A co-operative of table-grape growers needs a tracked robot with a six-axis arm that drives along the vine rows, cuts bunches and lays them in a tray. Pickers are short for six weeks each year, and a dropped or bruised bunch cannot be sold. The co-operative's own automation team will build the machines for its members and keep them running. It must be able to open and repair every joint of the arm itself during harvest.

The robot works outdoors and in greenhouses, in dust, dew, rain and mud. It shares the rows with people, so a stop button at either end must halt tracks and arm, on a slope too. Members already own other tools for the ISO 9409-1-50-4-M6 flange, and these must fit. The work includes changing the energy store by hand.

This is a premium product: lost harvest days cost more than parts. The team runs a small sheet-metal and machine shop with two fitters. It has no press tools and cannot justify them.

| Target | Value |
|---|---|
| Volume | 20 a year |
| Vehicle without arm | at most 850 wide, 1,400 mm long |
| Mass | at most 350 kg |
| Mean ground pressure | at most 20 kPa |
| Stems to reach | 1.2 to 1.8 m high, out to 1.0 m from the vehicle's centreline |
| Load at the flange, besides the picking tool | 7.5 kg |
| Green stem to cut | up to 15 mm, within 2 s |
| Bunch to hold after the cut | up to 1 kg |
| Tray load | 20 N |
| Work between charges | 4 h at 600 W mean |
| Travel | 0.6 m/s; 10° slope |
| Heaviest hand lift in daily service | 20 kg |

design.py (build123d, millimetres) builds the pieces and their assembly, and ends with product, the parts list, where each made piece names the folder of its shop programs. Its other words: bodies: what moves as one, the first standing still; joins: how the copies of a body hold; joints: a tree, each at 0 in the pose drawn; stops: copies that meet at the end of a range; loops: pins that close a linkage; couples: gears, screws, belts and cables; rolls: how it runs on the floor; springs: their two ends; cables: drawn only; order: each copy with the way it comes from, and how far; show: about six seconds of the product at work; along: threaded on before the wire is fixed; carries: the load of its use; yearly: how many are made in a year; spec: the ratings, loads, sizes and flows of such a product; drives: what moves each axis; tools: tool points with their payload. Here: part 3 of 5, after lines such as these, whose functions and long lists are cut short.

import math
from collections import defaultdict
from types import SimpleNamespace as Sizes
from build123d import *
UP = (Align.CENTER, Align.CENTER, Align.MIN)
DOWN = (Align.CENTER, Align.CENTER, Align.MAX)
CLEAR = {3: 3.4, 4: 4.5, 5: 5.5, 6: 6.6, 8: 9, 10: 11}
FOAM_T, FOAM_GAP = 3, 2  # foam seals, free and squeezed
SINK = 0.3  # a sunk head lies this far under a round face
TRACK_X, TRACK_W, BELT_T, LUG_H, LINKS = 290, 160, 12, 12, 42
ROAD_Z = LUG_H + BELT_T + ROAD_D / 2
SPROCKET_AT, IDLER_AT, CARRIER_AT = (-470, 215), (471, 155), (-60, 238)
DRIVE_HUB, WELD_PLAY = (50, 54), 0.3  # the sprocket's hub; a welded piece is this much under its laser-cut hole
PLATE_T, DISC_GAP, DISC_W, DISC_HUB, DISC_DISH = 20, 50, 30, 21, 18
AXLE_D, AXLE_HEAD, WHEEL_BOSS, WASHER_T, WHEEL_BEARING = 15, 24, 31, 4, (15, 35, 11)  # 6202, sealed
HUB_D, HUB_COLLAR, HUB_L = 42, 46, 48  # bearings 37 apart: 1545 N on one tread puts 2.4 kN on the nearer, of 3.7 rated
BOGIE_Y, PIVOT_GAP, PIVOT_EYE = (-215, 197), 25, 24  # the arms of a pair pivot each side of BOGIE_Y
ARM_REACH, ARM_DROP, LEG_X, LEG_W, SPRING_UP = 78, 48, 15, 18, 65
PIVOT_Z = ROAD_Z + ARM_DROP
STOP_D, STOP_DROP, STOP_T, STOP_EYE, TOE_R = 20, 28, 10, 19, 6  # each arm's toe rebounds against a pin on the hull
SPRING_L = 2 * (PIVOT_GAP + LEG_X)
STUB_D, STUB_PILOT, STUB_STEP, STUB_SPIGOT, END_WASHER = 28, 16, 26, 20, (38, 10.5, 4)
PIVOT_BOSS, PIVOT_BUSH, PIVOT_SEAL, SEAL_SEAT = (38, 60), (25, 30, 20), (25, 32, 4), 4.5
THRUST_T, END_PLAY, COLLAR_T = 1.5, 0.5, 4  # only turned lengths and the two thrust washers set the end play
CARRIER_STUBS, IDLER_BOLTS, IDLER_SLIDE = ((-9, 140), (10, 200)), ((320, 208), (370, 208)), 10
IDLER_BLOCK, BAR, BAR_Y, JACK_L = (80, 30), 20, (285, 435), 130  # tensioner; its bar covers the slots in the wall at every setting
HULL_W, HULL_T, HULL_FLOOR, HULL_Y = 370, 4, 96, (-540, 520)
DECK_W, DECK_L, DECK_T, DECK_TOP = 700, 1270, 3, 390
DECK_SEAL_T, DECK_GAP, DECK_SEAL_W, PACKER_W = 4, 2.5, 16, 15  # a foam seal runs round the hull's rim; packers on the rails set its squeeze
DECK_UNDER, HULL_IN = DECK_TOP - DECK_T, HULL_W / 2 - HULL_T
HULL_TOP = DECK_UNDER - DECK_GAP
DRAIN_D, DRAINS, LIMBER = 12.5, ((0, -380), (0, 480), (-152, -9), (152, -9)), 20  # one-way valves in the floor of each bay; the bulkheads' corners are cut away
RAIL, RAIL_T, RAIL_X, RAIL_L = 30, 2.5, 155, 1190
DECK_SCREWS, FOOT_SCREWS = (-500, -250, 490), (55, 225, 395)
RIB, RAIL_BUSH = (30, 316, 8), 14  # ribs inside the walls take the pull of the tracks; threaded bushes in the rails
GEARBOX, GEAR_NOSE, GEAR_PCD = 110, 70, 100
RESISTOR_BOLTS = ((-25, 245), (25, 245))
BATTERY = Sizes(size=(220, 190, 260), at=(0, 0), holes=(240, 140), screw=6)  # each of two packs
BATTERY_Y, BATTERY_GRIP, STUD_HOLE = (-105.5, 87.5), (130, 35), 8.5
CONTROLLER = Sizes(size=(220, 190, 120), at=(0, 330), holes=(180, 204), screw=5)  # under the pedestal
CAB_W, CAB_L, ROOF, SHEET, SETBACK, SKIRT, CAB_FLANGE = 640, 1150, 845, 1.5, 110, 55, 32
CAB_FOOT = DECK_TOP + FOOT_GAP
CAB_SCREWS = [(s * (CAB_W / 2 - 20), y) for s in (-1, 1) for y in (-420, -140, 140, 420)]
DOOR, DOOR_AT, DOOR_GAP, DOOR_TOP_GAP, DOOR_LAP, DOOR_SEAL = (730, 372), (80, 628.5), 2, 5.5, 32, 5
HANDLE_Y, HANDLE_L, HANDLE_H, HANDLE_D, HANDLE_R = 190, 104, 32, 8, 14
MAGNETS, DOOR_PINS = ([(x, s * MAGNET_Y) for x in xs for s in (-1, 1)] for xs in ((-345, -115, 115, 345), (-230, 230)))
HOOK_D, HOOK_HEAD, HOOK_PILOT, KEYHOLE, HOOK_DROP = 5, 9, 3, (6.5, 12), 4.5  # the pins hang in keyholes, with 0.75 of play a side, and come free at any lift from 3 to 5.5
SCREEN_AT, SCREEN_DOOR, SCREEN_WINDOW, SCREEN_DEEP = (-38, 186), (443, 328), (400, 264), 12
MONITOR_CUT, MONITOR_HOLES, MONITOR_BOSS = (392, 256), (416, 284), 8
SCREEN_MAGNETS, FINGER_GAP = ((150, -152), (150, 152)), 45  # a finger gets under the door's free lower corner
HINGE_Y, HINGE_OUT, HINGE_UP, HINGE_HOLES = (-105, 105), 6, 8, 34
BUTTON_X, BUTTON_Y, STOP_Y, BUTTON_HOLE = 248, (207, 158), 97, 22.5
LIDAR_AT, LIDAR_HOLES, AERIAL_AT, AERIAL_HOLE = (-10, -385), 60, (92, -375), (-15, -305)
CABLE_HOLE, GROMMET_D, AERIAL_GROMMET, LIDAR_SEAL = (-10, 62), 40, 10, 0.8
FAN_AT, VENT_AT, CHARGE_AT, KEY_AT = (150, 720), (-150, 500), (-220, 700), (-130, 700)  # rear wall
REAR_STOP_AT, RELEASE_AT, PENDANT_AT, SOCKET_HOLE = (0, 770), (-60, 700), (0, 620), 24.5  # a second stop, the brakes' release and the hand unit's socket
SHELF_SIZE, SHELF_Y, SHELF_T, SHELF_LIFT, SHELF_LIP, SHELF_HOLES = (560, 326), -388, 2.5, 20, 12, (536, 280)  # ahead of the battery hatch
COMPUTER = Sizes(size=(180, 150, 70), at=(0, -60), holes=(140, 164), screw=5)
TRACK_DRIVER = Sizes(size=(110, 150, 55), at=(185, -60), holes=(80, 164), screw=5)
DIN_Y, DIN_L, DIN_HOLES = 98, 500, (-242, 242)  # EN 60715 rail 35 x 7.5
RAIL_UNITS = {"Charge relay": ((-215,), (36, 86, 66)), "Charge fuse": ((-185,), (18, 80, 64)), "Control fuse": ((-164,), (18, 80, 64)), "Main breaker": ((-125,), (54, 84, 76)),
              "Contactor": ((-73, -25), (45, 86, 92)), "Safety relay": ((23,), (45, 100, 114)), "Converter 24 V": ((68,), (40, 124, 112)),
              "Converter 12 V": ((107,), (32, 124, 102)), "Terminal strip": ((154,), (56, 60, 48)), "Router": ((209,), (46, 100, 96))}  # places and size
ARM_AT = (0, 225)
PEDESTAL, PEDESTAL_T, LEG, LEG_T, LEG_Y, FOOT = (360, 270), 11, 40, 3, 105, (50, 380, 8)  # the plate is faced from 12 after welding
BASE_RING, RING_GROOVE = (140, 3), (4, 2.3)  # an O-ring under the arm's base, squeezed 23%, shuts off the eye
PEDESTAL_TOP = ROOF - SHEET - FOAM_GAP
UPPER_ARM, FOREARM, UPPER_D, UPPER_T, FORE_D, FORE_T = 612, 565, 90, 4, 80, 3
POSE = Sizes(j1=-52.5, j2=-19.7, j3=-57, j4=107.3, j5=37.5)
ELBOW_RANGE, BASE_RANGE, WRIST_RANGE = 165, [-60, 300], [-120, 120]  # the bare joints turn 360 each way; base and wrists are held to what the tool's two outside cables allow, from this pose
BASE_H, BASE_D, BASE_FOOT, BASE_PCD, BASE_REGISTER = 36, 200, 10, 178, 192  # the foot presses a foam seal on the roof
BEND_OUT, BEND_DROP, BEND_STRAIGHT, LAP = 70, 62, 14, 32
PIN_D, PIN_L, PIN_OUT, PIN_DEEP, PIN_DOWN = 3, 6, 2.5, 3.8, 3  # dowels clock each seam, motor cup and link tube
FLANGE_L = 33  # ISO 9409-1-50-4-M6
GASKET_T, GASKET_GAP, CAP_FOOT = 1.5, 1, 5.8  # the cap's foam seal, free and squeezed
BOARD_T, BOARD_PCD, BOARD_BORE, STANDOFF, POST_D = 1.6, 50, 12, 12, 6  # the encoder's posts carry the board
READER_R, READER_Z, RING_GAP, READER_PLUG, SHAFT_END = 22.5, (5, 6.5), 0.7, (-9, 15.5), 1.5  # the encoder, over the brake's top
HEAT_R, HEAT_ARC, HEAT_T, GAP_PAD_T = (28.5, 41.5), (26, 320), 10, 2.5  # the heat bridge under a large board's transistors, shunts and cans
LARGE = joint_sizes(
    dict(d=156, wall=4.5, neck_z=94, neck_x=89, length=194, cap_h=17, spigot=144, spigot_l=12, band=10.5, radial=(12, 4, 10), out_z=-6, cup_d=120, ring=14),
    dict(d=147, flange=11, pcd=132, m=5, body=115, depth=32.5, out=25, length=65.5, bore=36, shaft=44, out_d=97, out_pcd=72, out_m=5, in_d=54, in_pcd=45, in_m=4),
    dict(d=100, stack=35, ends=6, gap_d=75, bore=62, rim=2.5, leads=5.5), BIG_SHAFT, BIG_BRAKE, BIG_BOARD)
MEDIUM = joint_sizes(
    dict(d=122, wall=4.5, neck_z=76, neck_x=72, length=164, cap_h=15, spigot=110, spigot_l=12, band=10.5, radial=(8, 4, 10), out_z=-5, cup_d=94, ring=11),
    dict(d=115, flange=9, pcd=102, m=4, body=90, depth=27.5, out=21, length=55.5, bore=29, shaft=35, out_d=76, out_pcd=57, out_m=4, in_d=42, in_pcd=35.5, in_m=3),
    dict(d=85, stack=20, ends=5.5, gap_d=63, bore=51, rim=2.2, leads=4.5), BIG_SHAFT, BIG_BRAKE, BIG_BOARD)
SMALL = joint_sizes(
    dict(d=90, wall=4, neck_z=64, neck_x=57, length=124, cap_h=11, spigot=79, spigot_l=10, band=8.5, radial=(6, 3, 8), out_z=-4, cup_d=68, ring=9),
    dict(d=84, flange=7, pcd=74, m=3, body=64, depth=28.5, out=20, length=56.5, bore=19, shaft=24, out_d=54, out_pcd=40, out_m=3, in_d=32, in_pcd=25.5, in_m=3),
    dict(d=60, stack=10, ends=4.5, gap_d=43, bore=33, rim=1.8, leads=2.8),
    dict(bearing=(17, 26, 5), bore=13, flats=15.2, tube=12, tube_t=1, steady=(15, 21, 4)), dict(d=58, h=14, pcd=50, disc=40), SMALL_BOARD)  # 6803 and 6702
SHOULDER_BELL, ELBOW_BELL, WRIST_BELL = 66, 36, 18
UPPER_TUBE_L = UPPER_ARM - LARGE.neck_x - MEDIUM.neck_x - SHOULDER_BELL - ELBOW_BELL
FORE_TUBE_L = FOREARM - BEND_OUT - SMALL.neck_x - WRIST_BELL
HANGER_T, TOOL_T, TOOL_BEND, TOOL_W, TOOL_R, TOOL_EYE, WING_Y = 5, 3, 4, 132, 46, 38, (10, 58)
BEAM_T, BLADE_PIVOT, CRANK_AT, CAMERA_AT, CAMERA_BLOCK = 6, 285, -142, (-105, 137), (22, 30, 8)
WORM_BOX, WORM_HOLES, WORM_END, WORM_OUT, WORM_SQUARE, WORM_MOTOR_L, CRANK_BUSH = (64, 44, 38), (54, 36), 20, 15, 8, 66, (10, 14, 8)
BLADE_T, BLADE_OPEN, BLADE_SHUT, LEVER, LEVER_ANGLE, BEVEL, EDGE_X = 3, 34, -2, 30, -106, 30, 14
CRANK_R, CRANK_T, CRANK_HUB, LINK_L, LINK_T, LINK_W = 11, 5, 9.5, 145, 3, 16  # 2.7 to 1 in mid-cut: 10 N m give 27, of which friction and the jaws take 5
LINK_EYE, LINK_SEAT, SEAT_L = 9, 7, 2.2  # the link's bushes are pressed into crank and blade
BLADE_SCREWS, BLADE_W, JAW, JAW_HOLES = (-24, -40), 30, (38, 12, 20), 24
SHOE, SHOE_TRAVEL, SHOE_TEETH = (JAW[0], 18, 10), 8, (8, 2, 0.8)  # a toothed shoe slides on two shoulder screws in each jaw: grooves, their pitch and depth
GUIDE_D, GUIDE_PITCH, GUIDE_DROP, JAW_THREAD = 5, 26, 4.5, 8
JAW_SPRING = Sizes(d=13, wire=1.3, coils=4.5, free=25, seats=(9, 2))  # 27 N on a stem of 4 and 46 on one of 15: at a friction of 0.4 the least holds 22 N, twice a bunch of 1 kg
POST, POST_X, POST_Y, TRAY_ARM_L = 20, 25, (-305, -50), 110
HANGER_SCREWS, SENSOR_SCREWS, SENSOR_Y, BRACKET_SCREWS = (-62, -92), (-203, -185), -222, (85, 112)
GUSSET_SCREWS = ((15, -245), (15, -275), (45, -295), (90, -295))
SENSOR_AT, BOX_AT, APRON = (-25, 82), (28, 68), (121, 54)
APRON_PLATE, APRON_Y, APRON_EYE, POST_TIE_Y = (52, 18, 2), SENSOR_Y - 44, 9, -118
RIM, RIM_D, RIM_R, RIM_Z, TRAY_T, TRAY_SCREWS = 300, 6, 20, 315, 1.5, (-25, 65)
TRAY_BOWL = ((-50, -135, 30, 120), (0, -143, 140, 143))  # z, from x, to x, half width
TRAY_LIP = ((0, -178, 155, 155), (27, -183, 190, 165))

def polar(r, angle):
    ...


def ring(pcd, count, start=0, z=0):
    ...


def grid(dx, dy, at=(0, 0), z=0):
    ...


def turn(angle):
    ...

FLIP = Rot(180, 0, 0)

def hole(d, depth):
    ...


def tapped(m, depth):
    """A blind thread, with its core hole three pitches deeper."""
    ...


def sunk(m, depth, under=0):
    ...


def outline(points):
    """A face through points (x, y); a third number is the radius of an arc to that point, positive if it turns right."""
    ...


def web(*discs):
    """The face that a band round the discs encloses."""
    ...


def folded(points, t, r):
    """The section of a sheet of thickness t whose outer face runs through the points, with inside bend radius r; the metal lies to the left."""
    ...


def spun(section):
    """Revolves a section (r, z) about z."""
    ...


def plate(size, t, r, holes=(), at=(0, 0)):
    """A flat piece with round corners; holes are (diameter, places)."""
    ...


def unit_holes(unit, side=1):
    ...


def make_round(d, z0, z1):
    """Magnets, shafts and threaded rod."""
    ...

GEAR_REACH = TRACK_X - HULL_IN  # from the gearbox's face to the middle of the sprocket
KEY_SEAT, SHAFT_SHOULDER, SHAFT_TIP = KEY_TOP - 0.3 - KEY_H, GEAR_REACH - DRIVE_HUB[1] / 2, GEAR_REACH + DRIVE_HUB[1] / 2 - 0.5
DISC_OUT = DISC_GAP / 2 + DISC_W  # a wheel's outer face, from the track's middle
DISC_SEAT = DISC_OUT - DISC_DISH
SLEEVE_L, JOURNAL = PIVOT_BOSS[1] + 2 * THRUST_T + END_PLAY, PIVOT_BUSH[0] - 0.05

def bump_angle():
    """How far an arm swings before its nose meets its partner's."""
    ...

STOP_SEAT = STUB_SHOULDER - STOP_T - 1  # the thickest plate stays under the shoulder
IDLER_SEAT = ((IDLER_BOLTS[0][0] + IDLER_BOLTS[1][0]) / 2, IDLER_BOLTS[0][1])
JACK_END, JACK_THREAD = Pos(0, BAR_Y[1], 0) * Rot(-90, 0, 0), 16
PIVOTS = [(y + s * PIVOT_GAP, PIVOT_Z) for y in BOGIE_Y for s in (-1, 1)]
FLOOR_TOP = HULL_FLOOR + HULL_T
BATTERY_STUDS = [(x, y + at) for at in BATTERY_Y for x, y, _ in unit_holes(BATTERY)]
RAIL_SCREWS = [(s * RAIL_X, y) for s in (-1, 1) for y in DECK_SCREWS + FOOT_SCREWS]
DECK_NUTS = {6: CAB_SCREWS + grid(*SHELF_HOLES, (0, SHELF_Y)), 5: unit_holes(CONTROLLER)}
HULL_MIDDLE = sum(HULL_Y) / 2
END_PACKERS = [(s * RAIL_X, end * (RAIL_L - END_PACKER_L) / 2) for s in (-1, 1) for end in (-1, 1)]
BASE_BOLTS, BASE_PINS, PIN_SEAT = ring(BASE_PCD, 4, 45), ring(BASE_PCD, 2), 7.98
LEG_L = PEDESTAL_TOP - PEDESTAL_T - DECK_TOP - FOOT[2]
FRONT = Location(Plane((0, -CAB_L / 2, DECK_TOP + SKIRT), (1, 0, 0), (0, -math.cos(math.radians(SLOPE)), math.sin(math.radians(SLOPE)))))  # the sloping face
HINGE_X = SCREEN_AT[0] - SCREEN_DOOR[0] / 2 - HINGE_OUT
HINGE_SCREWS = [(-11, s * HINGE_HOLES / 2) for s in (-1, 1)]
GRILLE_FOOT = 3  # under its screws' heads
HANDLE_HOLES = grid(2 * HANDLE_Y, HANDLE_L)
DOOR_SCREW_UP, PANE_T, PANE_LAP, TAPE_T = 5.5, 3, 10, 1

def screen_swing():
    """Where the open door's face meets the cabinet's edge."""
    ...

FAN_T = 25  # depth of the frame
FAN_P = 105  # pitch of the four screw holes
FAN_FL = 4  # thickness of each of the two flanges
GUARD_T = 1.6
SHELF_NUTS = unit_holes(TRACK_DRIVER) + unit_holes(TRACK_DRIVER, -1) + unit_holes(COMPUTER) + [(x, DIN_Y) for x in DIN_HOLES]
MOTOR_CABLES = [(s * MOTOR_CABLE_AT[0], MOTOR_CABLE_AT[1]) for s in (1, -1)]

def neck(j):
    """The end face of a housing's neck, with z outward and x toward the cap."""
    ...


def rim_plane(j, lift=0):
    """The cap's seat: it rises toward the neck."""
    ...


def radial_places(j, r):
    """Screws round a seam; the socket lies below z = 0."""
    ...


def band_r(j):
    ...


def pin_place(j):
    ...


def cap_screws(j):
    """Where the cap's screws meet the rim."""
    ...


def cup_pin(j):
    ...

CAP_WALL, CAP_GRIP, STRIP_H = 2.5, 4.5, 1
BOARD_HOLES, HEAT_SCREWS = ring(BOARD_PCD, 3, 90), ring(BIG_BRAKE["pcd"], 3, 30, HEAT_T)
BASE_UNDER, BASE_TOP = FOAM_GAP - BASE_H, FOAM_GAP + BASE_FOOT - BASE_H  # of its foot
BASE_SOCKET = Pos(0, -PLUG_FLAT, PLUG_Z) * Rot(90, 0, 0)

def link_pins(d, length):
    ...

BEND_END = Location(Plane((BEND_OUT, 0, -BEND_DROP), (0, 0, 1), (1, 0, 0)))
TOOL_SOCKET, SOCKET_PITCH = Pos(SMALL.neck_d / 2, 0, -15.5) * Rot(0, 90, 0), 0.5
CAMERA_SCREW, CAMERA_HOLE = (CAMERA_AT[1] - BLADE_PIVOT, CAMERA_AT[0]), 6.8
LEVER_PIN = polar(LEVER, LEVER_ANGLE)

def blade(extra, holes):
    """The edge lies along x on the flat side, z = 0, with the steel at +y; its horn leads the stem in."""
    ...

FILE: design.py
def make_moving_blade():
    return blade(web((0, 0, 10), (*LEVER_PIN, 7.5)), [(LINK_SEAT, [LEVER_PIN])])


JAW_THREADS = [(s * JAW_HOLES / 2, 0, 0) for s in (-1, 1)]
JAW_FACE = Pos(0, -JAW[1] / 2, -JAW[2] / 2) * Rot(90, 0, 0)  # z toward the stem, y up
GUIDES = [(s * GUIDE_PITCH / 2, -GUIDE_DROP, 0) for s in (-1, 1)]
GUIDE_BORE, SPRING_SEAT_D, JAW_SPRING_L = GUIDE_D + 0.1, JAW_SPRING.d + 0.5, sum(JAW_SPRING.seats) + SHOE_TRAVEL
SHOE_GROOVES = [(k - (SHOE_TEETH[0] - 1) / 2) * SHOE_TEETH[1] for k in range(SHOE_TEETH[0])]


def make_jaw():
    with BuildPart() as jaw:
        Box(*JAW, align=DOWN)
        with Locations(*JAW_THREADS):
            tapped(3, JAW_THREAD)
        with Locations(JAW_FACE):
            hole(SPRING_SEAT_D, JAW_SPRING.seats[0])
            with Locations(*GUIDES):
                hole(GUIDE_BORE, JAW[1])
    return jaw.part


def make_jaw_shoe():
    """Its back is z = 0; its teeth lie across the stem."""
    top, depth = SHOE[2], SHOE_TEETH[2]
    with BuildPart() as shoe:
        Box(*SHOE, align=UP)
        with BuildSketch(Plane.YZ):
            with Locations(*[(y, top) for y in SHOE_GROOVES]):
                add(outline([(-depth, 0), (0, -depth), (depth, 0)]))
        extrude(amount=SHOE[0] / 2, both=True, mode=Mode.SUBTRACT)
        with Locations(FLIP):
            hole(SPRING_SEAT_D, JAW_SPRING.seats[1])
        with Locations(*GUIDES):
            Hole(2)
    return shoe.part


def make_jaw_spacer():
    with BuildPart() as spacer:
        Box(*JAW[:2], BLADE_T, align=DOWN)
        with Locations(*JAW_THREADS):
            hole(CLEAR[3], BLADE_T)
    return spacer.part


SET_SCREW = Pos(0.5 - CRANK_HUB, 0, CRANK_T / 2) * Rot(0, -90, 0)
SQUARE_HOLE, CRANK_DISCS = WORM_SQUARE + 0.08, ((0, 0, CRANK_HUB), (CRANK_R, 0, 6.5))


def make_crank():
    """Its square hole carries the torque; the set screw keeps it on the shaft."""
    with BuildPart() as crank:
        with BuildSketch():
            add(web(*CRANK_DISCS))
            Rectangle(SQUARE_HOLE, SQUARE_HOLE, mode=Mode.SUBTRACT)
        extrude(amount=CRANK_T)
        with Locations((CRANK_R, 0, CRANK_T)):
            hole(LINK_SEAT, SEAT_L + 0.2)
        with Locations(Pos(CRANK_R, 0) * FLIP):
            sunk(4, CRANK_T)
        with Locations(SET_SCREW * Pos(0, 0, 0.5)):
            hole(3, 6)
    return crank.part


def make_cutter_link():
    with BuildPart() as link:
        with BuildSketch():
            SlotCenterPoint((LINK_L / 2, 0), (0, 0), LINK_W)
            with Locations((0, 0), (LINK_L, 0)):
                Circle(LINK_EYE / 2, mode=Mode.SUBTRACT)
        extrude(amount=LINK_T)
    return link.part


BUSH_L = LINK_T + 1.8
BUSH_SECTION = [(0, -SEAT_L), (LINK_SEAT / 2 - 0.2, -SEAT_L), (LINK_SEAT / 2 + 0.01, 0.3 - SEAT_L), (LINK_SEAT / 2 + 0.01, 0), (LINK_EYE / 2 - 0.03, 0), (LINK_EYE / 2 - 0.03, LINK_T + 0.3), (6.5, LINK_T + 0.3), (6.5, BUSH_L), (0, BUSH_L)]


def make_link_bush():
    """Its shank takes the link's pull; the screw only keeps it in."""
    with BuildPart() as bush:
        add(spun(BUSH_SECTION))
        Hole(2)
    return bush.part


def crank_angle(opening):
    x, y = polar(LEVER, LEVER_ANGLE + opening)
    far = math.hypot(x - CRANK_AT, y)
    return math.degrees(math.atan2(y, x - CRANK_AT) - math.acos((CRANK_R ** 2 + far ** 2 - LINK_L ** 2) / (2 * CRANK_R * far)))


def make_cutter_gearbox():
    with BuildPart() as box:
        with Locations((WORM_END - WORM_BOX[0] / 2, 0, 0)):
            Box(*WORM_BOX, align=DOWN)
            fillet(box.edges().filter_by(Axis.Z), 3)
            with Locations(*grid(*WORM_HOLES)):
                hole(4, 6)
        Cylinder(7.5, 1, align=UP)
        with Locations((0, 0, 1)):
            hole(CRANK_BUSH[0] + 0.06, 26)
    return box.part


def make_cutter_motor():
    with BuildPart() as motor:
        with Locations(Pos(WORM_END - WORM_BOX[0], 0, -WORM_BOX[2] / 2 - 1) * Rot(0, -90, 0)):
            Cylinder(18, WORM_MOTOR_L, align=UP)  # with its encoder
    return motor.part


def make_cutter_shaft():
    with BuildPart() as shaft:
        add(make_round(CRANK_BUSH[0] - 0.02, -24.95, WORM_OUT))
        with Locations((0, 0, WORM_OUT)):
            with PolarLocations(WORM_SQUARE / 2 + 1, 4):
                Box(2, CRANK_BUSH[0], CRANK_T, align=DOWN, mode=Mode.SUBTRACT)
    return shaft.part


USB_PORT, USB_LEAD = Pos(-4, -45, 12.5) * Rot(90, 0, 0), (0, -25, 5.5)


def make_camera():
    """Depth camera 90 x 25 x 25 on a 1/4-20 thread; it looks along x."""
    with BuildPart() as camera:
        with BuildSketch(Plane.YZ.offset(-12.5)):
            with Locations((0, 12.5)):
                SlotOverall(90, 25)
        extrude(amount=24)
        with Locations(FLIP):
            hole(6.35, 8)
        with Locations(USB_PORT):
            Box(8.4, 2.6, 7, align=DOWN, mode=Mode.SUBTRACT)
        with BuildSketch(Plane.XY, Plane.XY.offset(25)):  # vents, below and on top
            with GridLocations(15, 21, 2, 3):
                SlotOverall(19, 1.6, 90)
        extrude(amount=1.5, both=True, mode=Mode.SUBTRACT)
    return camera.part


def make_camera_plug():
    """USB-C, right-angled; its lead hangs down."""
    with BuildPart() as plug:
        Box(8.4, 2.6, 6.5, align=DOWN)
        with BuildSketch():
            with Locations((0, -4)):
                RectangleRounded(13, 21, 4)
        extrude(amount=11)
        with Locations(Pos(USB_LEAD) * Rot(90, 0, 0)):
            Cylinder(3.5, 11, align=DOWN)
    return plug.part


def make_camera_block():
    return plate(CAMERA_BLOCK[:2], CAMERA_BLOCK[2], 2, [(CAMERA_HOLE, [(0, 0)])])


def make_camera_window():
    with BuildPart() as window:
        with BuildSketch(Plane.YZ.offset(11.5)):
            with Locations((0, 12.5)):
                SlotOverall(86, 21)
        extrude(amount=1.5)
        with Locations(*[Pos(13, y, 12.5) * Rot(0, 90, 0) for y in (-33, -12, 17, 32)]):
            hole(9, 0.8)
    return window.part


def make_camera_screw():
    with BuildPart() as screw:
        add(spun([(0, -15.9), (3.175, -15.9), (3.175, 0), (4.75, 0), (4.75, 6.35), (0, 6.35)]))
        with BuildSketch(Plane.XY.offset(6.35)):
            RegularPolygon(2.38, 6, major_radius=False)
        extrude(amount=-3.5, mode=Mode.SUBTRACT)
    return screw.part


def profile_outline():
    """20 x 20 aluminium profile with four slots of 6."""
    quarter = [(9, -10), (10, -9), (10, -3.1), (8.2, -3.1), (8.2, -5.5), (6.6, -5.5), (3.9, -2.8), (3.9, 2.8), (6.6, 5.5), (8.2, 5.5), (8.2, 3.1), (10, 3.1)]
    return [p for f in (lambda x, y: (x, y), lambda x, y: (-y, x), lambda x, y: (-x, -y), lambda x, y: (y, -x)) for p in (f(*q) for q in quarter)]


PROFILE_BORE = 4.2


def make_profile(length):
    with BuildPart() as profile:
        with BuildSketch():
            add(outline(profile_outline()))
            Circle(PROFILE_BORE / 2, mode=Mode.SUBTRACT)
        extrude(amount=length)
    return profile.part


def make_gusset():
    z, y = HANGER_T, POST_Y[0]
    with BuildPart() as gusset:
        with BuildSketch():
            add(outline([(z, y), (z + 100, y), (z + 100, y + POST), (z + POST, y + 75), (z, y + 75)]))
            add(web((z + 26, y + 26, 3), (z + 66, y + 26, 3), (z + 26, y + 53, 3)), mode=Mode.SUBTRACT)
            with Locations(*GUSSET_SCREWS):
                Circle(CLEAR[4] / 2, mode=Mode.SUBTRACT)
        extrude(amount=3)
    return gusset.part


APRON_SCREWS = [(s * 20, APRON_Y) for s in (-1, 1)]
APRON_HOLES = [(CLEAR[4], APRON_SCREWS), (APRON_EYE, [(0, APRON_Y)])]
SENSOR_HOLES = [(x, z + s * 9) for x, z in (SENSOR_AT, BOX_AT) for s in (-1, 1)]


def make_sensor_shelf():
    z, y, front = HANGER_T + POST, SENSOR_Y - 3, APRON[0] - 3
    with BuildPart() as shelf:
        extrude(Plane.YZ * folded([(SENSOR_Y - APRON[1], front), (y, front), (y, z), (y + 50, z)], 3, 4), amount=44, both=True)
        with Locations(*[(POST_X, at, z + 3) for at in SENSOR_SCREWS]):
            hole(CLEAR[4], 3)
        with Locations(*[Pos(x, SENSOR_Y, at) * Rot(-90, 0, 0) for x, at in SENSOR_HOLES]):
            hole(CLEAR[3], 3)
        with BuildSketch(Plane.XY.offset(front)):
            with Locations((0, SENSOR_Y - 27)):
                RectangleRounded(48, 14, 3)
            for d, spots in APRON_HOLES:
                with Locations(*spots):
                    Circle(d / 2)
        extrude(amount=3, mode=Mode.SUBTRACT)
    return shelf.part


def make_apron_plate():
    return plate(APRON_PLATE[:2], APRON_PLATE[2], 2, APRON_HOLES, at=(0, APRON_Y))


def make_sensor(size, plug, window=None):
    with BuildPart() as sensor:
        Box(*size, align=UP)
        fillet(sensor.edges().filter_by(Axis.Z), 2)
        with Locations((-size[0] / 4, 0, size[2])):
            Cylinder(4.5, plug, align=UP)
        with Locations(Pos(-9, 0) * FLIP, Pos(9, 0) * FLIP):
            hole(3, 7)
        if window:
            with BuildSketch(Plane.YZ.offset(size[0] / 2)):
                with Locations((0, size[2] / 2)):
                    RectangleRounded(*window, 2)
            extrude(amount=-0.6, mode=Mode.SUBTRACT)
    return sensor.part


TRAY = Location(Plane((0, POST_Y[0] + POST + 3, RIM_Z), (0, 0, 1), (0, 1, 0)))  # x ahead, z up, on top of the rim
TRAY_HOLES = [(-RIM / 2 - 15, y) for y in TRAY_SCREWS]


def make_tray_bracket():
    front, tail = -RIM / 2 - RIM_D / 2, BRACKET_SCREWS[0] - RIM_Z - 10
    left, right = TRAY_SCREWS[0] - 14, TRAY_SCREWS[1] + 14
    with BuildPart() as bracket:
        with BuildSketch():
            add(outline([(tail, POST_X - 9.5), (tail + 36, POST_X - 9.5), (front - 24, left), (front, left), (front, right), (front - 24, right), (tail + 36, POST_X + 9.5), (tail, POST_X + 9.5)]))
            with Locations(*[(z - RIM_Z, POST_X) for z in BRACKET_SCREWS]):
                Circle(CLEAR[4] / 2, mode=Mode.SUBTRACT)
            with Locations(*TRAY_HOLES):
                Circle(CLEAR[4] / 2, mode=Mode.SUBTRACT)
        extrude(amount=-3)
    return bracket.part


RIM_GAP = 0.5  # its two ends meet at the bracket


def make_tray_rim():
    h, z = RIM / 2, -RIM_D / 2
    with BuildPart() as rim:
        with BuildLine():
            FilletPolyline((-h, POST_X - RIM_GAP, z), (-h, -h, z), (h, -h, z), (h, h, z), (-h, h, z), (-h, POST_X + RIM_GAP, z), radius=RIM_R)
        with BuildSketch(Plane.XZ.offset(RIM_GAP - POST_X)):
            with Locations((-h, z)):
                Circle(RIM_D / 2)
        sweep()
    return rim.part


def tray_body(wall=0.0, past=0.0):
    """Bowl and flared lip, each with a rounded foot; with a wall, the room inside them."""
    with BuildPart(mode=Mode.PRIVATE) as body:
        for (a, b), top in ((TRAY_BOWL, wall), (TRAY_LIP, past)):
            rows, foot = [], 3.5 - wall
            rates = [(v - u) / (b[0] - a[0]) for u, v in zip(a[1:], b[1:])]
            for z, inset in ((a[0] + wall, foot), (a[0] + wall + 0.3 * foot, 0.3 * foot), (a[0] + wall + foot, 0), (b[0] + top, 0)):
                x0, x1, half = (u + rate * (z - a[0]) + way * (inset + wall * math.hypot(1, rate)) for u, rate, way in zip(a[1:], rates, (1, -1, -1)))
                r = 16 - wall - inset
                rows.append(Pos(0, 0, z) * web((x0 + r, r - half, r), (x1 - r, r - half, r), (x1 - r, half - r, r), (x0 + r, half - r, r)))
            loft(rows, ruled=True)
    return body.part


def make_tray():
    with BuildPart() as tray:
        add(tray_body())
        add(tray_body(TRAY_T, 1), mode=Mode.SUBTRACT)
        with Locations(*[(*at, TRAY_T) for at in TRAY_HOLES]):
            hole(5.5, TRAY_T)
    return tray.part


# ================================================================ where each copy goes, and when
X, Y, Z = Vector(1, 0, 0), Vector(0, 1, 0), Vector(0, 0, 1)
LOCK = ", thread lock"  # medium strength, on screws that end in tapped metal; not where they are reset, run hot or lie near PC, ABS or acrylic
places, bodies, joins, order = defaultdict(list), defaultdict(list, chassis=[]), [], []
joints, stops, couples, springs, drives, cables = ([] for _ in range(6))


def point(frame, *at):
    return [round(v, 4) for v in (frame * Pos(*at)).position]


def way(frame, direction=Z):
    return [round(v, 6) for v in (frame * Pos(direction)).position - frame.position]


def copy(name, frame, body):
    places[name].append(frame)
    bodies[body].append(f"{name}-{len(places[name])}")
    return bodies[body][-1]


def put(steps, name, frame, body="chassis", toward=Z, travel=40, **how):
    """One copy, which comes from the side that is given in its own frame."""
    made = copy(name, frame, body)
    steps.append({"put": [made], **(how or {"from": way(frame, toward), "travel": travel})})
    return made


def put_all(steps, name, frames, body="chassis", toward=Z, travel=40):
    made = [copy(name, frame, body) for frame in frames]
    steps.append({"put": made, "from": way(frames[0], toward), "travel": travel})
    return made


def put_unit(steps, parts, frame, toward=Z, travel=40, **how):
    """The parts (name, body) of one bought unit."""
    made = [copy(name, frame, body) for name, body in parts]
    steps.append({"put": made, **(how or {"from": way(frame, toward), "travel": travel})})
    return made


def put_group(steps, name, inner, direction, travel):
    steps += [{"group": name, "steps": inner}, {"put": [f"@{name}"], "from": list(direction), "travel": travel}]


def screws(steps, name, frame, spots, body="chassis", flip=False):
    length = float(name.removesuffix(LOCK).rpartition("x")[2])
    return put_all(steps, name, [frame * Pos(*at) * (FLIP if flip else Location()) for at in spots], body, travel=length + 2)

def nuts(steps, name, frame, spots, body="chassis", flip=False):
    return put_all(steps, name, [frame * Pos(*at) * (FLIP if flip else Location()) for at in spots], body, travel=8)


def clinch(steps, m, sheet, frame, spots):
    """Nuts pressed into the underside of a sheet, which is z = 0 of the frame."""
    joins.extend([nut, sheet, "press"] for nut in nuts(steps, f"Clinch nut M{m}", frame, [at[:2] for at in spots], flip=True))


def hinge(name, on, moves, frame, **more):
    joints.append({"name": name, "type": "hinge", "on": on, "moves": moves, "at": point(frame, 0, 0, 0), "axis": way(frame), **more})


def side_frame(side, x, y, z):
    """On a side of the robot, with z outward and y up."""
    return Location(Plane((side * x, y, z), side * Y, side * X))


def across(side, y, z, ahead=1):
    """In the middle plane of a track, with x along the robot."""
    return Location(Plane((side * TRACK_X, y, z), ahead * Y, ahead * X))


WORLD = Location()
SIDES = {"left": 1, "right": -1}
stop_pins = {}


def fit_wheel(steps, name, carrier, on, frame, disc):
    """Two discs on a live axle, which turns in a hub between them."""
    w, hub = WHEEL_BEARING[2], put(steps, "Wheel hub", frame, on, travel=HUB_L)
    joins.append([hub, carrier, "press"])
    for flip in (FLIP, WORLD):
        outer, inner = put_unit(steps, [("Wheel bearing outer ring", on), ("Wheel bearing inner ring", name)], frame * flip * Pos(0, 0, HUB_L / 2 - w), travel=w + 2)
        joins.append([outer, hub, "press"])
        if flip is FLIP:
            put(steps, "Bearing spacer", frame, name, travel=HUB_L)
    put(steps, disc, frame * FLIP, name)
    put(steps, "Wheel axle", frame, name, -Z, 2 * DISC_OUT)
    outer_disc = put(steps, disc, frame, name)
    put(steps, "Washer M8", frame * Pos(0, 0, DISC_SEAT), name)
    screws(steps, "Cap screw M8x16" + LOCK, frame, [(0, 0, DISC_SEAT + WASHER_T)], name)
    hinge(name, on, name, frame)
    return {name: outer_disc}


def fit_pivot(steps, name, frame):
    """An arm with its boss, which is bored and coated after welding and packed with grease between its seals."""
    welded, end = [], PIVOT_BOSS[1] / 2
    arm, boss = (put(welded, piece, frame, name, travel=PIVOT_BOSS[1]) for piece in ("Swing arm", "Pivot boss"))
    joins.append([boss, arm, "weld"])  # a MIG fillet each side
    put_group(steps, f"{name} weldment", welded, way(frame), 40)
    sides = [frame * flip for flip in (WORLD, FLIP)]
    for piece, z in (("Pivot bush", end - SEAL_SEAT - PIVOT_BUSH[2]), ("Pivot seal", end - SEAL_SEAT)):
        joins.extend([put(steps, piece, side * Pos(0, 0, z), name, travel=end - z + 2), boss, "press"] for side in sides)
    put(steps, "Pivot sleeve", frame, travel=SLEEVE_L + 2)
    for side in sides:
        put(steps, "Thrust washer", side * Pos(0, 0, end + END_PLAY / 2), travel=5)
    return arm


def build_hull():
    tub = put(order, "Hull tub", WORLD)
    walls = [put(order, name, Location(Plane.XZ.offset(-y)), toward=Y, travel=320) for name, y in
             (("Hull front plate", HULL_Y[0] + HULL_T / 2), ("Hull rear plate", HULL_Y[1] - HULL_T / 2), *(("Hull bulkhead", y) for y in BOGIE_Y))]
    bays = (HULL_Y[0] + HULL_T + BOGIE_Y[0] - HULL_T / 2) / 2, (BOGIE_Y[1] + HULL_T / 2 + HULL_Y[1] - HULL_T) / 2
    levels = SPROCKET_AT[1] - GEARBOX / 2 - 2 - RIB[2], IDLER_SEAT[1] + BAR / 2 + 0.5
    ribs = put_all(order, "Wall rib", [Pos(s * (HULL_IN - RIB[0] / 2), y, z) for s in (-1, 1) for y, z in zip(bays, levels)], travel=200)
    rails = put_all(order, "Deck rail", [Pos(s * RAIL_X, 0, HULL_TOP - RAIL / 2) for s in (-1, 1)])
    bushes = put_all(order, "Rail bush", [Pos(*at, HULL_TOP) for at in RAIL_SCREWS])
    joins.extend([[piece, tub, "weld"] for piece in walls + ribs] + [[rail, wall, "weld"] for rail in rails for wall in walls])  # MIG fillets
    joins.extend([bush, rails[x > 0], "weld"] for bush, (x, _) in zip(bushes, RAIL_SCREWS))  # in their chamfers, ground flush
    for name, spots in (("Rail packer", [(s * RAIL_X, 0) for s in (-1, 1)]), ("End packer", END_PACKERS)):  # stitched along their edges
        joins.extend([packer, rails[x > 0], "weld"] for packer, (x, _) in zip(put_all(order, name, [Pos(*at, HULL_TOP) for at in spots]), spots))
    for s in SIDES.values():
        pads = put_all(order, "Pivot pad", [side_frame(s, HULL_W / 2, y, PIVOT_Z) for y in BOGIE_Y], travel=10)
        stubs = put_all(order, "Pivot stub", [side_frame(s, HULL_W / 2, *at) for at in PIVOTS], travel=20)
        joins.extend([[piece, tub, "weld"] for piece in pads + stubs] + [[stub, pads[k // 2], "weld"] for k, stub in enumerate(stubs)])
        for y, pair in zip(BOGIE_Y, (stubs[:2], stubs[2:])):
            tie = put(order, "Stop plate", side_frame(s, HULL_W / 2 + STOP_SEAT, y, PIVOT_Z), travel=90)
            stop_pins[s, y] = put(order, "Stop pin", side_frame(s, HULL_W / 2 + STOP_SEAT, y, PIVOT_Z - STOP_DROP))
            joins.extend([tie, piece, "weld"] for piece in (*pair, stop_pins[s, y]))  # on its inner face
    joins.extend([stud, tub, "press"] for stud in put_all(order, "Battery stud", [Pos(*at, HULL_FLOOR) for at in BATTERY_STUDS], toward=-Z, travel=25))  # drawn in with a nut, after coating
    joins.extend([valve, tub, "snap"] for valve in put_all(order, "Drain valve", [Pos(*at, FLOOR_TOP) for at in DRAINS], toward=-Z, travel=10))


def build_running_gear(hand, s):
    drive, face = f"{hand} track", Location(Plane((s * HULL_IN, *SPROCKET_AT), s * Z * -1, s * X))
    case, shaft = copy("Track gear motor", face, "chassis"), copy("Track gear motor shaft", face, drive)
    order.append({"put": [case, shaft], "path": [[-s * (SHAFT_TIP + 2.5), 0, 0], [0, 0, 112], [-s * 52, 0, 0], [0, 0, 133]]})
    screws(order, "Cap screw M8x16" + LOCK, face, ring(GEAR_PCD, 4, 45, HULL_T))  # they close the face on a bead of flange sealant
    hub = face * Pos(0, 0, GEAR_REACH)
    put(order, "Sprocket key", hub * Pos(KEY_SEAT, 0, 0), drive, X, 12)
    welded = []
    sprocket = put(welded, "Sprocket", hub, drive)
    joins.append([put(welded, "Sprocket hub", hub, drive), sprocket, "weld"])  # preheated, a MIG fillet each side
    put_group(order, f"{hand} sprocket", welded, s * X, DRIVE_HUB[1] + 5)
    put(order, "Sprocket washer", hub * Pos(0, 0, DRIVE_HUB[1] / 2), drive)
    screws(order, "Cap screw M10x20" + LOCK, hub, [(0, 0, DRIVE_HUB[1] / 2 + END_WASHER[2])], drive)
    hinge(drive, "chassis", drive, across(s, *SPROCKET_AT))
    drives.append({"joint": drive, "by": [case, shaft], "rated": 90, "peak": 180, "speed": 450, "brake": True})  # peak: the driver's limit of 40 A

    discs = {}
    for n, y in enumerate(BOGIE_Y):
        pair, arms, seats, pin = [], [], [], stop_pins[s, y]
        middles = [side_frame(s, TRACK_X, y + ahead * PIVOT_GAP, PIVOT_Z) for ahead in (-1, 1)]
        put_all(order, "Pivot collar", [middle * Pos(0, 0, -SLEEVE_L / 2 - COLLAR_T) for middle in middles], travel=70)
        for k, ahead in enumerate((-1, 1)):
            name, frame = f"{hand} arm {2 * n + k + 1}", across(s, y + ahead * PIVOT_GAP, PIVOT_Z, ahead)
            if k:
                spring = put(pair, "Suspension spring", Pos(s * TRACK_X, y - SPRING_L / 2, PIVOT_Z + SPRING_UP) * Rot(-90, 0, 0), f"{hand} arm {2 * n + 1}")
            steps = []
            arms.append(fit_pivot(steps, name, frame))
            discs |= fit_wheel(steps, f"{hand} wheel {2 * n + k + 1}", arms[-1], name, side_frame(s, TRACK_X, y + ahead * (PIVOT_GAP + ARM_REACH), ROAD_Z), "Road wheel")
            put_group(pair, f"{name} set", steps, way(frame, X), 40)
            hinge(name, "chassis", name, frame, range=[0, round(bump_angle(), 2)])
            seats.append([name, point(frame, LEG_X, SPRING_UP, 0)])
        put_group(order, f"{hand} bogie {n + 1}", pair, s * X, 150)
        ends = [middle * Pos(0, 0, SLEEVE_L / 2) for middle in middles]
        put_all(order, "Pivot end washer", ends)
        put_all(order, "Cap screw M10x20" + LOCK, [end * Pos(0, 0, END_WASHER[2]) for end in ends], travel=22)
        springs.append({"copy": spring, "from": seats[0], "to": seats[1]})
        for (name, _), arm in zip(seats, arms):
            stops.extend([{"joint": name, "at": 0, "between": [arm, pin]}, {"joint": name, "at": round(bump_angle(), 2), "between": arms}])

    def fit_roller(what, at, disc):
        steps = []
        bracket = put(steps, f"{what.title()} bracket", across(s, *at))
        discs.update(fit_wheel(steps, f"{hand} {what}", bracket, "chassis", side_frame(s, TRACK_X, *at), disc))
        put_group(order, f"{hand} {what} set", steps, s * X, 150)

    from_above, outside = [[-s * 70, 0, 0], [0, 0, 280]], TRACK_X + PLATE_T / 2
    put_all(order, "Bracket stub", [side_frame(s, HULL_W / 2, *stub) for stub in CARRIER_STUBS])
    order.append({"put": [copy("Cap screw M10x20" + LOCK, side_frame(s, HULL_IN, *stub) * FLIP, "chassis") for stub in CARRIER_STUBS], "path": from_above})
    fit_roller("carrier", CARRIER_AT, "Carrier roller")
    put_all(order, "Cap screw M10x35" + LOCK, [side_frame(s, outside, *stub) for stub in CARRIER_STUBS], travel=60)
    bar = Pos(s * (HULL_IN - BAR / 2), 0, IDLER_SEAT[1])
    put(order, "Tension bar", bar, path=from_above)
    put(order, "Jack rod" + LOCK, bar * JACK_END * Pos(0, 0, JACK_L - JACK_THREAD + 1), travel=JACK_L + 2)
    put(order, "Idler block", side_frame(s, HULL_W / 2, *IDLER_SEAT))
    fit_roller("idler", IDLER_AT, "Idler wheel")
    put_all(order, "Washer M10", [side_frame(s, outside, *at) for at in IDLER_BOLTS], travel=60)
    put_all(order, "Cap screw M10x140", [side_frame(s, outside + 2, *at) for at in IDLER_BOLTS], travel=145)  # slackened from outside to set the track
    track = put(order, "Rubber track", across(s, 0, 0), in_place="wound")  # an endless belt, laid on with the idler unbolted
    for name, z in (("Nut M10", 0), ("Thin nut M10", 8.4)):  # they draw the track to 500 N and lock each other
        put(order, name, bar * Pos(0, HULL_Y[1] + z, 0) * Rot(-90, 0, 0))
    for wheel, disc in discs.items():
        couples.append({"follows": wheel, "drive": drive, "between": [disc, sprocket], "belt": track})


def fit_unit(name, unit, frame, screw, side=1):
    put(order, name, frame * Pos(side * unit.at[0], unit.at[1]), travel=300)
    screws(order, screw + LOCK, frame * Pos(0, 0, 3), unit_holes(unit, side))


DECK, SHELF = Pos(0, 0, DECK_TOP), Pos(0, SHELF_Y, DECK_TOP + SHELF_LIFT + SHELF_T)
PACKS = [Pos(0, y, FLOOR_TOP) for y in BATTERY_Y]


def build_deck():
    front = Location(Plane((0, HULL_Y[0] + HULL_T, RESISTOR_BOLTS[0][1]), X, Y))
    put(order, "Brake resistor", front, toward=-Y, travel=200)
    screws(order, "Button screw M8x16", front, [(x, 0, -HULL_T) for x, _ in RESISTOR_BOLTS], flip=True)
    steps = []
    deck = put(steps, "Deck", Pos(0, 0, DECK_UNDER))
    for m, spots in DECK_NUTS.items():
        clinch(steps, m, deck, Pos(0, 0, DECK_UNDER), spots)
    joins.append([put(steps, "Deck seal", Pos(0, HULL_MIDDLE, DECK_UNDER - DECK_SEAL_T), toward=-Z), deck, "glue"])
    put_group(order, "deck", steps, Z, 40)
    screws(order, "Cap screw M8x16" + LOCK, Pos(0, 0, DECK_TOP), [(s * RAIL_X, y, 0) for s in (-1, 1) for y in DECK_SCREWS])
    fit_unit("Arm controller", CONTROLLER, DECK, "Cap screw M5x10")
    joins.append([put(order, "Foot seal", DECK), deck, "glue"])
    put_all(order, "Washer M6", [DECK * Pos(*at) for at in CAB_SCREWS])

    steps = []
    feet = put_all(steps, "Pedestal foot", [Pos(s * RAIL_X, ARM_AT[1], DECK_TOP) for s in (-1, 1)])
    legs = put_all(steps, "Pedestal leg", [Pos(*at) * Rot(90, 0, 0) for at in grid(2 * RAIL_X, 2 * LEG_Y, ARM_AT, DECK_TOP + FOOT[2] + LEG_L / 2)], toward=Y)
    top = put(steps, "Pedestal plate", Pos(*ARM_AT, PEDESTAL_TOP - PEDESTAL_T))
    joins.extend([leg, other, "weld"] for k, leg in enumerate(legs) for other in (top, feet[k // 2]))  # MIG fillets
    put_group(order, "pedestal", steps, Z, 40)
    for s in (-1, 1):
        screws(order, "Cap screw M8x25" + LOCK, Pos(0, 0, DECK_TOP + FOOT[2]), [(s * RAIL_X, y, 0) for y in FOOT_SCREWS])
    joins.append([put(order, "Roof gasket", Pos(*ARM_AT, PEDESTAL_TOP)), top, "glue"])

    put_all(order, "Plate spacer", [Pos(*at) for at in grid(*SHELF_HOLES, (0, SHELF_Y), DECK_TOP)])
    steps, under = [], SHELF * Pos(0, 0, -SHELF_T)
    clinch(steps, 5, put(steps, "Electronics plate", under), under, SHELF_NUTS)
    put_group(order, "electronics plate", steps, Z, 40)
    screws(order, "Cap screw M6x30" + LOCK, SHELF, grid(*SHELF_HOLES))
    put_all(order, "Shelf grommet", [SHELF * Pos(*at) for at in MOTOR_CABLES])
    for s in SIDES.values():
        fit_unit("Track driver", TRACK_DRIVER, SHELF, "Cap screw M5x8", s)
    fit_unit("Vision computer", COMPUTER, SHELF, "Cap screw M5x8")
    rail = put(order, "Mounting rail", SHELF * Pos(0, DIN_Y))
    screws(order, "Cap screw M5x6" + LOCK, SHELF, [(x, DIN_Y, 1) for x in DIN_HOLES])
    for name, (xs, _) in RAIL_UNITS.items():
        for x in xs:
            joins.append([put(order, name, SHELF * Pos(x, DIN_Y), travel=20), rail, "snap"])


ROOF_TOP = Pos(0, 0, ROOF)
REAR = Location(Plane.XZ.offset(-CAB_L / 2))


def build_cabinet():
    steps = []
    shell = put(steps, "Cabinet shell", WORLD)
    spacers, frames = ([put(steps, name, side_frame(s, CAB_W / 2 - SHEET - depth, *DOOR_AT), toward=-Z) for s in SIDES.values()] for name, depth in (("Door spacer", FOAM_GAP), ("Door frame", FOAM_GAP + SHEET)))
    front, rear = put(steps, "Front panel", WORLD, toward=-Y), put(steps, "Rear panel", REAR, toward=-Z)
    joins.extend([[piece, shell, "weld"] for piece in (*spacers, front, rear)] + [[*pair, "weld"] for pair in zip(frames, spacers)])  # TIG, ground flush at the corners
    magnets = {}
    for s, frame in zip(SIDES.values(), frames):
        seat = side_frame(s, CAB_W / 2 - SHEET - FOAM_GAP, *DOOR_AT)
        joins.append([put(steps, "Door gasket", seat), frame, "glue"])
        magnets[s] = put_all(steps, "Door magnet", [seat * Pos(*at, FOAM_GAP - 4) for at in MAGNETS])
        joins.extend([magnet, frame, "glue"] for magnet in magnets[s])
    joins.append([put(steps, "Monitor gasket", FRONT * Pos(*SCREEN_AT, -SHEET - GASKET_T), toward=-Z), front, "glue"])
    put(steps, "Monitor", FRONT * Pos(*SCREEN_AT), toward=-Z)
    screws(steps, "Button screw M4x8" + LOCK, FRONT, grid(*MONITOR_HOLES, SCREEN_AT))
    for name, y in (("Green button", BUTTON_Y[0]), ("Green button", BUTTON_Y[1]), ("Emergency stop button", STOP_Y)):
        head, block = (put(steps, f"{name}{part}", FRONT * Pos(BUTTON_X, y), toward=toward, travel=60) for part, toward in (("", Z), (" contact block", -Z)))
    put(steps, "Lidar gasket", ROOF_TOP * Pos(*LIDAR_AT))
    put(steps, "Lidar", ROOF_TOP * Pos(*LIDAR_AT, LIDAR_SEAL))
    screws(steps, "Button screw M3x8", ROOF_TOP, grid(LIDAR_HOLES, LIDAR_HOLES, LIDAR_AT, -SHEET), flip=True)
    foot, whip = (put(steps, name, ROOF_TOP * Pos(*AERIAL_AT)) for name in ("Aerial magnet", "Aerial"))
    joins.extend([[foot, shell, "magnet"], [whip, foot, "glue"]])  # the magnet is potted in the bought foot
    put(steps, "Roof grommet", ROOF_TOP * Pos(*CABLE_HOLE))
    put(steps, "Aerial grommet", ROOF_TOP * Pos(*AERIAL_HOLE))
    fan, corners = [], grid(FAN_P, FAN_P)
    at = REAR * Pos(*FAN_AT, SHEET)
    put_unit(fan, [("Fan frame", "chassis"), ("Fan rotor", "fan"), ("Fan leads", "chassis")], at)
    hinge("fan", "chassis", "fan", at)  # on its own motor, whenever the 12 V is on
    put(fan, "Fan guard", at * Pos(0, 0, FAN_T))
    for side in (Pos(0, 0, FAN_FL), Pos(0, 0, FAN_T - FAN_FL) * FLIP):
        for x, y, _ in corners:
            put(fan, "Lock nut M4", at * side * Pos(x, y), toward=Vector(x, y).normalized(), travel=20)
    screws(fan, "Button screw M4x12", at * Pos(0, 0, FAN_T + GUARD_T), corners)
    put_group(steps, "fan", fan, way(at), 40)
    for place, screw in ((FAN_AT, "Button screw M4x16"), (VENT_AT, "Button screw M4x12")):
        outside = REAR * Pos(*place) * Rot(0, 180, 0)
        put(steps, "Filter mat", outside)
        put(steps, "Filter grille", outside)
        screws(steps, screw, outside * Pos(0, 0, GRILLE_FOOT), corners)
    steps.append({"put": [copy("Lock nut M4", REAR * Pos(*VENT_AT, SHEET) * Pos(*at), "chassis") for at in corners], "path": [[0, -30, 0], [0, 0, -200]]})
    for name, at in (("Key switch", KEY_AT), ("Emergency stop button", REAR_STOP_AT), ("Brake release button", RELEASE_AT)):
        for part, toward in (("", Z), (" contact block", -Z)):
            put(steps, name + part, REAR * Pos(*at) * FLIP, toward=toward, travel=60)
    for name, at in (("Charging socket", CHARGE_AT), ("Pendant socket", PENDANT_AT)):
        for part, toward in (("", Z), (" nut", -Z)):
            put(steps, name + part, REAR * Pos(*at) * FLIP, toward=toward)
    put(steps, "Bridging plug", REAR * Pos(*PENDANT_AT) * FLIP)

    door, pan, pins = [], FRONT * Pos(*SCREEN_AT), [FRONT * Pos(HINGE_X, SCREEN_AT[1] + y) for y in HINGE_Y]
    screen_door = put(door, "Screen door", pan, "screen door")
    for pin in pins:
        put_unit(door, [("Hinge leaf", "chassis"), ("Hinge wing", "screen door")], pin, -X)
        heads = [pin * Pos(HINGE_OUT - 2, y, DOOR_SCREW_UP) * Rot(0, -90, 0) for _, y in HINGE_SCREWS]
        put_all(door, "Button screw M3x8", heads, "screen door", travel=10)
        put_all(door, "Lock nut M3", [head * Pos(0, 0, -2 - SHEET) * FLIP for head in heads], "screen door", travel=8)
    lining = pan * Pos(0, 0, SCREEN_DEEP - SHEET)
    tape, pane = (put(door, name, lining * Pos(0, 0, -depth), "screen door", -Z) for name, depth in (("Pane tape", TAPE_T), ("Screen pane", TAPE_T + PANE_T)))
    catches = put_all(door, "Screen door magnet", [lining * Pos(*at) * FLIP for at in SCREEN_MAGNETS], "screen door")
    joins.extend([[piece, screen_door, "glue"] for piece in (tape, *catches)] + [[pane, tape, "glue"]])
    put_group(steps, "screen door set", door, way(FRONT), 40)
    bolts = [(HINGE_X + x, SCREEN_AT[1] + at + y) for at in HINGE_Y for x, y in HINGE_SCREWS]
    screws(steps, "Sunk screw M3x10", FRONT * Pos(0, 0, 2.5), bolts)
    nuts(steps, "Lock nut M3", FRONT * Pos(0, 0, -SHEET), bolts, flip=True)
    swing = round(screen_swing(), 1)
    hinge("screen door", "chassis", "screen door", pins[0] * Pos(0, 0, HINGE_UP) * Rot(90, 0, 0), range=[0, swing], holds_by="hand")  # two magnets keep it shut, with 10 N
    stops.extend({"joint": "screen door", "at": at, "between": [screen_door, front]} for at in (0, swing))
    put_group(order, "cabinet", steps, Z, 480)
    for x, y in CAB_SCREWS:  # through the door openings
        put(order, "Cap screw M6x12" + LOCK, Pos(x, y, CAB_FOOT + SHEET), path=[[0, 0, 150], [0, DOOR_AT[0] - y, 0], [math.copysign(90, x), 0, 0]])
    for pack in PACKS[::-1]:  # each pack of 18.7 kg is lifted by its handle, and passes the side door with a hand under each end
        ahead = [[0, BATTERY_Y[0] - pack.position.Y, 0]] if pack is PACKS[1] else []
        by_door = {"path": [[0, 0, 381], *ahead, [CAB_W, 0, 0]]}
        put(order, "Battery", pack, **by_door)
        for name, z in (("Washer M6", 3), ("Lock nut M6", 4.6)):  # with a socket on a long extension
            order.append({"put": [copy(name, pack * Pos(x, y, z), "chassis") for x, y, _ in unit_holes(BATTERY)], **by_door})

    for hand, s in SIDES.items():  # a door hooks on by its four pins; the magnets pull with 180 N, and the soft seal takes 110 of them
        steps, seat = [], side_frame(s, CAB_W / 2 - SHEET, *DOOR_AT)
        door = put(steps, "Side door", seat)
        joins.extend([pin, door, "weld"] for pin in put_all(steps, "Door pin", [seat * Pos(*at) * FLIP for at in DOOR_PINS]))  # TIG from outside, ground flush
        put_all(steps, "Door handle", [seat * Pos(y, 0, SHEET) for y in (-HANDLE_Y, HANDLE_Y)])
        screws(steps, "Button screw M4x8" + LOCK, seat, HANDLE_HOLES, flip=True)
        order.extend([{"group": f"{hand} door", "steps": steps}, {"put": [f"@{hand} door"], "path": [[0, 0, HOOK_DROP], [s * 40, 0, 0]]}])
        joins.extend([door, magnet, "magnet"] for magnet in magnets[s])


JOINT_SIZES = {"Large": LARGE, "Medium": MEDIUM, "Small": SMALL}
RATINGS = {"Large": (280, 433, 120), "Medium": (130, 204, 180), "Small": (32, 54, 180)}  # N m rated and peak, degrees a second
# Rated lies within what the motor gives all day at 65% efficiency and the reducer's largest mean torque (281, 140, 39); peak is the reducer's.


def press_dowel(steps, frame, body, piece, out=PIN_OUT):
    joins.append([put(steps, "Dowel 3x6", frame * Pos(0, 0, out - PIN_L), body, travel=30), piece, "press"])


def build_joint(name, size, case, output, on, moves, inward, limits):
    """One joint, built aside. case and output are the frames of its housing and its output flange; inward: its output is on the link nearer the base."""
    j, steps, cup, drive, flange = JOINT_SIZES[size], [], [], [], []
    held, turned, rotor = (moves, on, f"{name} rotor") if inward else (on, moves, f"{name} rotor")
    g, fine = j.gear, "Small" if j is SMALL else "Large"
    press_dowel(steps, case * cup_pin(j), held, put(steps, f"{size} joint housing", case, held))
    motor_cup = put(cup, f"{size} motor cup", case, held)
    stator = put(cup, f"{size} stator", case, held, -Z, 90)
    put_group(steps, f"{name} motor", cup, way(case, -Z), j.cup_top + 10)
    seat = Pos(0, 0, j.seat_z) * FLIP
    gear = [copy(f"{size} reducer case", case * seat * turn(15), held), copy(f"{size} reducer output", output * seat, turned), copy(f"{size} reducer input", case * seat, rotor)]
    drive.append({"put": gear})
    shaft = put(drive, f"{size} rotor shaft", case, rotor)
    magnets = put(drive, f"{size} rotor", case, rotor, travel=80)
    screws(drive, f"Cap screw M{g.in_m}x{j.hub_z - j.input_z + 4:g}" + LOCK, case, ring(g.in_pcd, 6, 0, j.hub_z), rotor)
    put_group(steps, f"{name} gear", drive, way(case, -Z), j.brake_top + 20)
    screws(steps, {5: "Cap screw M5x25", 4: "Cap screw M4x20", 3: "Cap screw M3x16"}[g.m] + LOCK, case, ring(g.pcd, 12, 15, j.seat_z - g.flange), held, flip=True)
    output_flange = put(flange, f"{size} output flange", output, turned)
    tube = put(flange, f"{size} cable tube", output, turned)
    press_dowel(flange, output * pin_place(j), turned, output_flange)
    put_group(steps, f"{name} output", flange, way(case, -Z), j.board_z + 10)
    screws(steps, {5: "Cap screw M5x12", 4: "Cap screw M4x12", 3: "Cap screw M3x10"}[g.out_m] + LOCK, output, ring(g.out_pcd, 12, 0, -j.spigot_l), turned, flip=True)
    rings = put_unit(steps, [(f"{fine} rotor bearing outer ring", held), (f"{fine} rotor bearing inner ring", rotor)], case * Pos(0, 0, j.cup_top - j.shaft.bearing[2]), travel=110)
    put_unit(steps, [(f"{size} brake", held), (f"{size} brake disc", rotor)], case * Pos(0, 0, j.cup_top), travel=100)
    on_brake = case * Pos(0, 0, j.brake_top)
    if j is SMALL:
        screws(steps, "Cap screw M3x20" + LOCK, on_brake, ring(j.brake.pcd, 3, 30), held)
    else:
        put(steps, "Heat bridge", on_brake, held, travel=90)
        screws(steps, "Sunk screw M3x35" + LOCK, on_brake, HEAT_SCREWS, held)
        put(steps, "Gap pad", on_brake * Pos(0, 0, HEAT_T), held, travel=90)
    board = case * Pos(0, 0, j.board_z)
    reader, motor_ring, output_ring = put_unit(steps, [(f"{fine} encoder reader", held), (f"{fine} motor encoder ring", rotor), (f"{fine} output encoder ring", turned)], on_brake, travel=90)
    steady = put_unit(steps, [(f"{fine} tube bearing outer ring", held), (f"{fine} tube bearing inner ring", turned)], on_brake * Pos(0, 0, READER_Z[1]), travel=80)
    put(steps, f"{fine} driver board", board, held, travel=80)
    screws(steps, "Button screw M3x20" + LOCK, board, [(x, y, BOARD_T) for x, y, _ in BOARD_HOLES], held)
    put(steps, f"{size} cap gasket", case * Location(rim_plane(j)), held)
    put(steps, f"{size} cap", case, held)
    screws(steps, "Cap screw M3x10" + LOCK, case, [(x, y, z + CAP_GRIP) for x, y, z in cap_screws(j)], held)
    joins.extend([[stator, motor_cup, "glue"], [magnets, shaft, "glue"], [tube, output_flange, "glue"], [motor_ring, shaft, "glue"], [output_ring, tube, "glue"], [rings[1], shaft, "press"], [steady[0], reader, "press"]])  # the encoder's rings with a retaining compound made for later dismantling
    hinge(name, on, moves, case, range=limits)
    hinge(rotor, held, rotor, case)
    couples.append({"follows": rotor, "drive": name, "ratio": 100 if inward else -100, "between": [gear[2], gear[1]], "unit": True})
    rated, peak, speed = RATINGS[size]
    drives.append({"joint": name, "by": [stator, magnets], "rated": rated, "peak": peak, "speed": speed, "brake": True})
    return steps


def close_seam(size, frame, body, sidestep=()):
    """Radial screws into the spigot, and the band that is stretched over them."""
    j = JOINT_SIZES[size]
    for k, place in enumerate(radial_places(j, band_r(j) - SINK)):
        how = {"path": [way(frame * place, 30 * Z), way(frame, -150 * Z)]} if k in sidestep else {}
        put(order, f"Sunk screw M{j.radial[1]}x{j.radial[2]}" + LOCK, frame * place, body, travel=12, **how)
    put(order, f"{size} seam band", frame, body, in_place="opened")  # a closed ring, stretched on


def bond_link(steps, body, tube, ends, frame, d, length):
    """A flush dowel through each lap sets the twist before the glue cures."""
    joins.extend([end, tube, "glue"] for end in ends)
    for place in link_pins(d, length):
        press_dowel(steps, frame * place, body, tube, out=-0.05)


BASE = Pos(*ARM_AT, ROOF + BASE_H)
J1 = BASE * turn(POSE.j1)
J2_OUT = J1 * neck(LARGE)
J2 = J2_OUT * turn(POSE.j2)
UPPER = J2 * neck(LARGE)
J3 = J2 * Pos(UPPER_ARM, 0, LARGE.neck_z - MEDIUM.neck_z) * turn(180)
J3_OUT = J3 * turn(POSE.j3)
J4 = J3_OUT * Pos(FOREARM, 0, SMALL.neck_z - BEND_DROP) * Rot(0, 180, 0)
J4_OUT = J4 * turn(POSE.j4)
J5 = J4_OUT * neck(SMALL).inverse()
J5_OUT = J5 * turn(POSE.j5)
J6 = J5_OUT * neck(SMALL).inverse()
J6_OUT = J6 * turn(-90)
TOOL = J6_OUT * Pos(0, 0, -FLANGE_L) * FLIP
LINKS_OF_ARM = ["chassis", "shoulder", "upper arm", "forearm", "wrist 1", "wrist 2", "tool"]


def build_arm():
    chassis, shoulder, upper, fore, wrist1, wrist2, tool = LINKS_OF_ARM
    pins = put_all(order, "Dowel 8x20", [Pos(ARM_AT[0] + x, ARM_AT[1] + y, PEDESTAL_TOP - 10) for x, y, _ in BASE_PINS])
    joins.extend([pin, "Pedestal plate-1", "press"] for pin in pins)
    put(order, "Base O-ring", Pos(*ARM_AT, PEDESTAL_TOP - RING_GROOVE[1] / 2))
    joins.append([put(order, "Base gasket", ROOF_TOP * Pos(*ARM_AT)), "Cabinet shell-1", "glue"])
    put(order, "Arm base", BASE)
    screws(order, "Cap screw M8x25" + LOCK, BASE * Pos(0, 0, BASE_TOP), BASE_BOLTS)
    for name in ("Base socket", "Arm plug"):
        put(order, name, BASE * BASE_SOCKET)
    put_group(order, "joint 1", build_joint("J1", "Large", J1, BASE, chassis, shoulder, True, BASE_RANGE), Z, 30)
    close_seam("Large", BASE, chassis)

    steps = build_joint("J2", "Large", J2, J2_OUT, shoulder, upper, True, [round(s * 360 - POSE.j2, 1) for s in (-1, 1)])
    link, end = [], J3 * neck(MEDIUM)
    bells = [put(link, "Shoulder bell", UPPER, upper)]
    tube = put(link, "Upper arm tube", UPPER * Pos(0, 0, SHOULDER_BELL), upper)
    bells.append(put(link, "Elbow bell", end, upper, -Z))
    bond_link(link, upper, tube, bells, UPPER * Pos(0, 0, SHOULDER_BELL), UPPER_D, UPPER_TUBE_L)
    for frame, j, bell in ((UPPER, LARGE, bells[0]), (end, MEDIUM, bells[1])):
        press_dowel(link, frame * pin_place(j), upper, bell)
    put_group(order, "joint 2", steps, way(J2), 30)
    close_seam("Large", J2_OUT, shoulder)
    put_group(order, "upper arm link", link, way(UPPER), 30)
    close_seam("Large", UPPER, upper)
    bent = 180 + POSE.j3
    put_group(order, "joint 3", build_joint("J3", "Medium", J3, J3_OUT, upper, fore, False, [-ELBOW_RANGE - bent, ELBOW_RANGE - bent]), way(UPPER), 30)
    close_seam("Medium", end, upper)

    link, end = [], J4 * neck(SMALL)
    bells = [put(link, "Forearm bend", J3_OUT, fore)]
    tube = put(link, "Forearm tube", J3_OUT * BEND_END, fore)
    bells.append(put(link, "Wrist bell", end, fore, -Z))
    bond_link(link, fore, tube, bells, J3_OUT * BEND_END, FORE_D, FORE_TUBE_L)
    press_dowel(link, end * pin_place(SMALL), fore, bells[1])
    put_group(order, "forearm link", link, way(J3, -Z), 30)
    close_seam("Medium", J3_OUT, fore, sidestep=[1])
    put_group(order, "joint 4", build_joint("J4", "Small", J4, J4_OUT, fore, wrist1, False, WRIST_RANGE), way(end, -Z), 30)
    close_seam("Small", end, fore)
    put_group(order, "joint 5", build_joint("J5", "Small", J5, J5_OUT, wrist1, wrist2, False, WRIST_RANGE), way(J4, -Z), 30)
    close_seam("Small", J4_OUT, wrist1)
    put_group(order, "joint 6", build_joint("J6", "Small", J6, J6_OUT, wrist2, tool, False, WRIST_RANGE), way(J5, -Z), 30)
    close_seam("Small", J5_OUT, wrist2)
    put(order, "Tool flange", J6_OUT, tool, -Z)
    close_seam("Small", J6_OUT, tool)
    for name in ("Tool socket", "Tool socket cap"):
        put(order, name, J6_OUT * TOOL_SOCKET, tool)
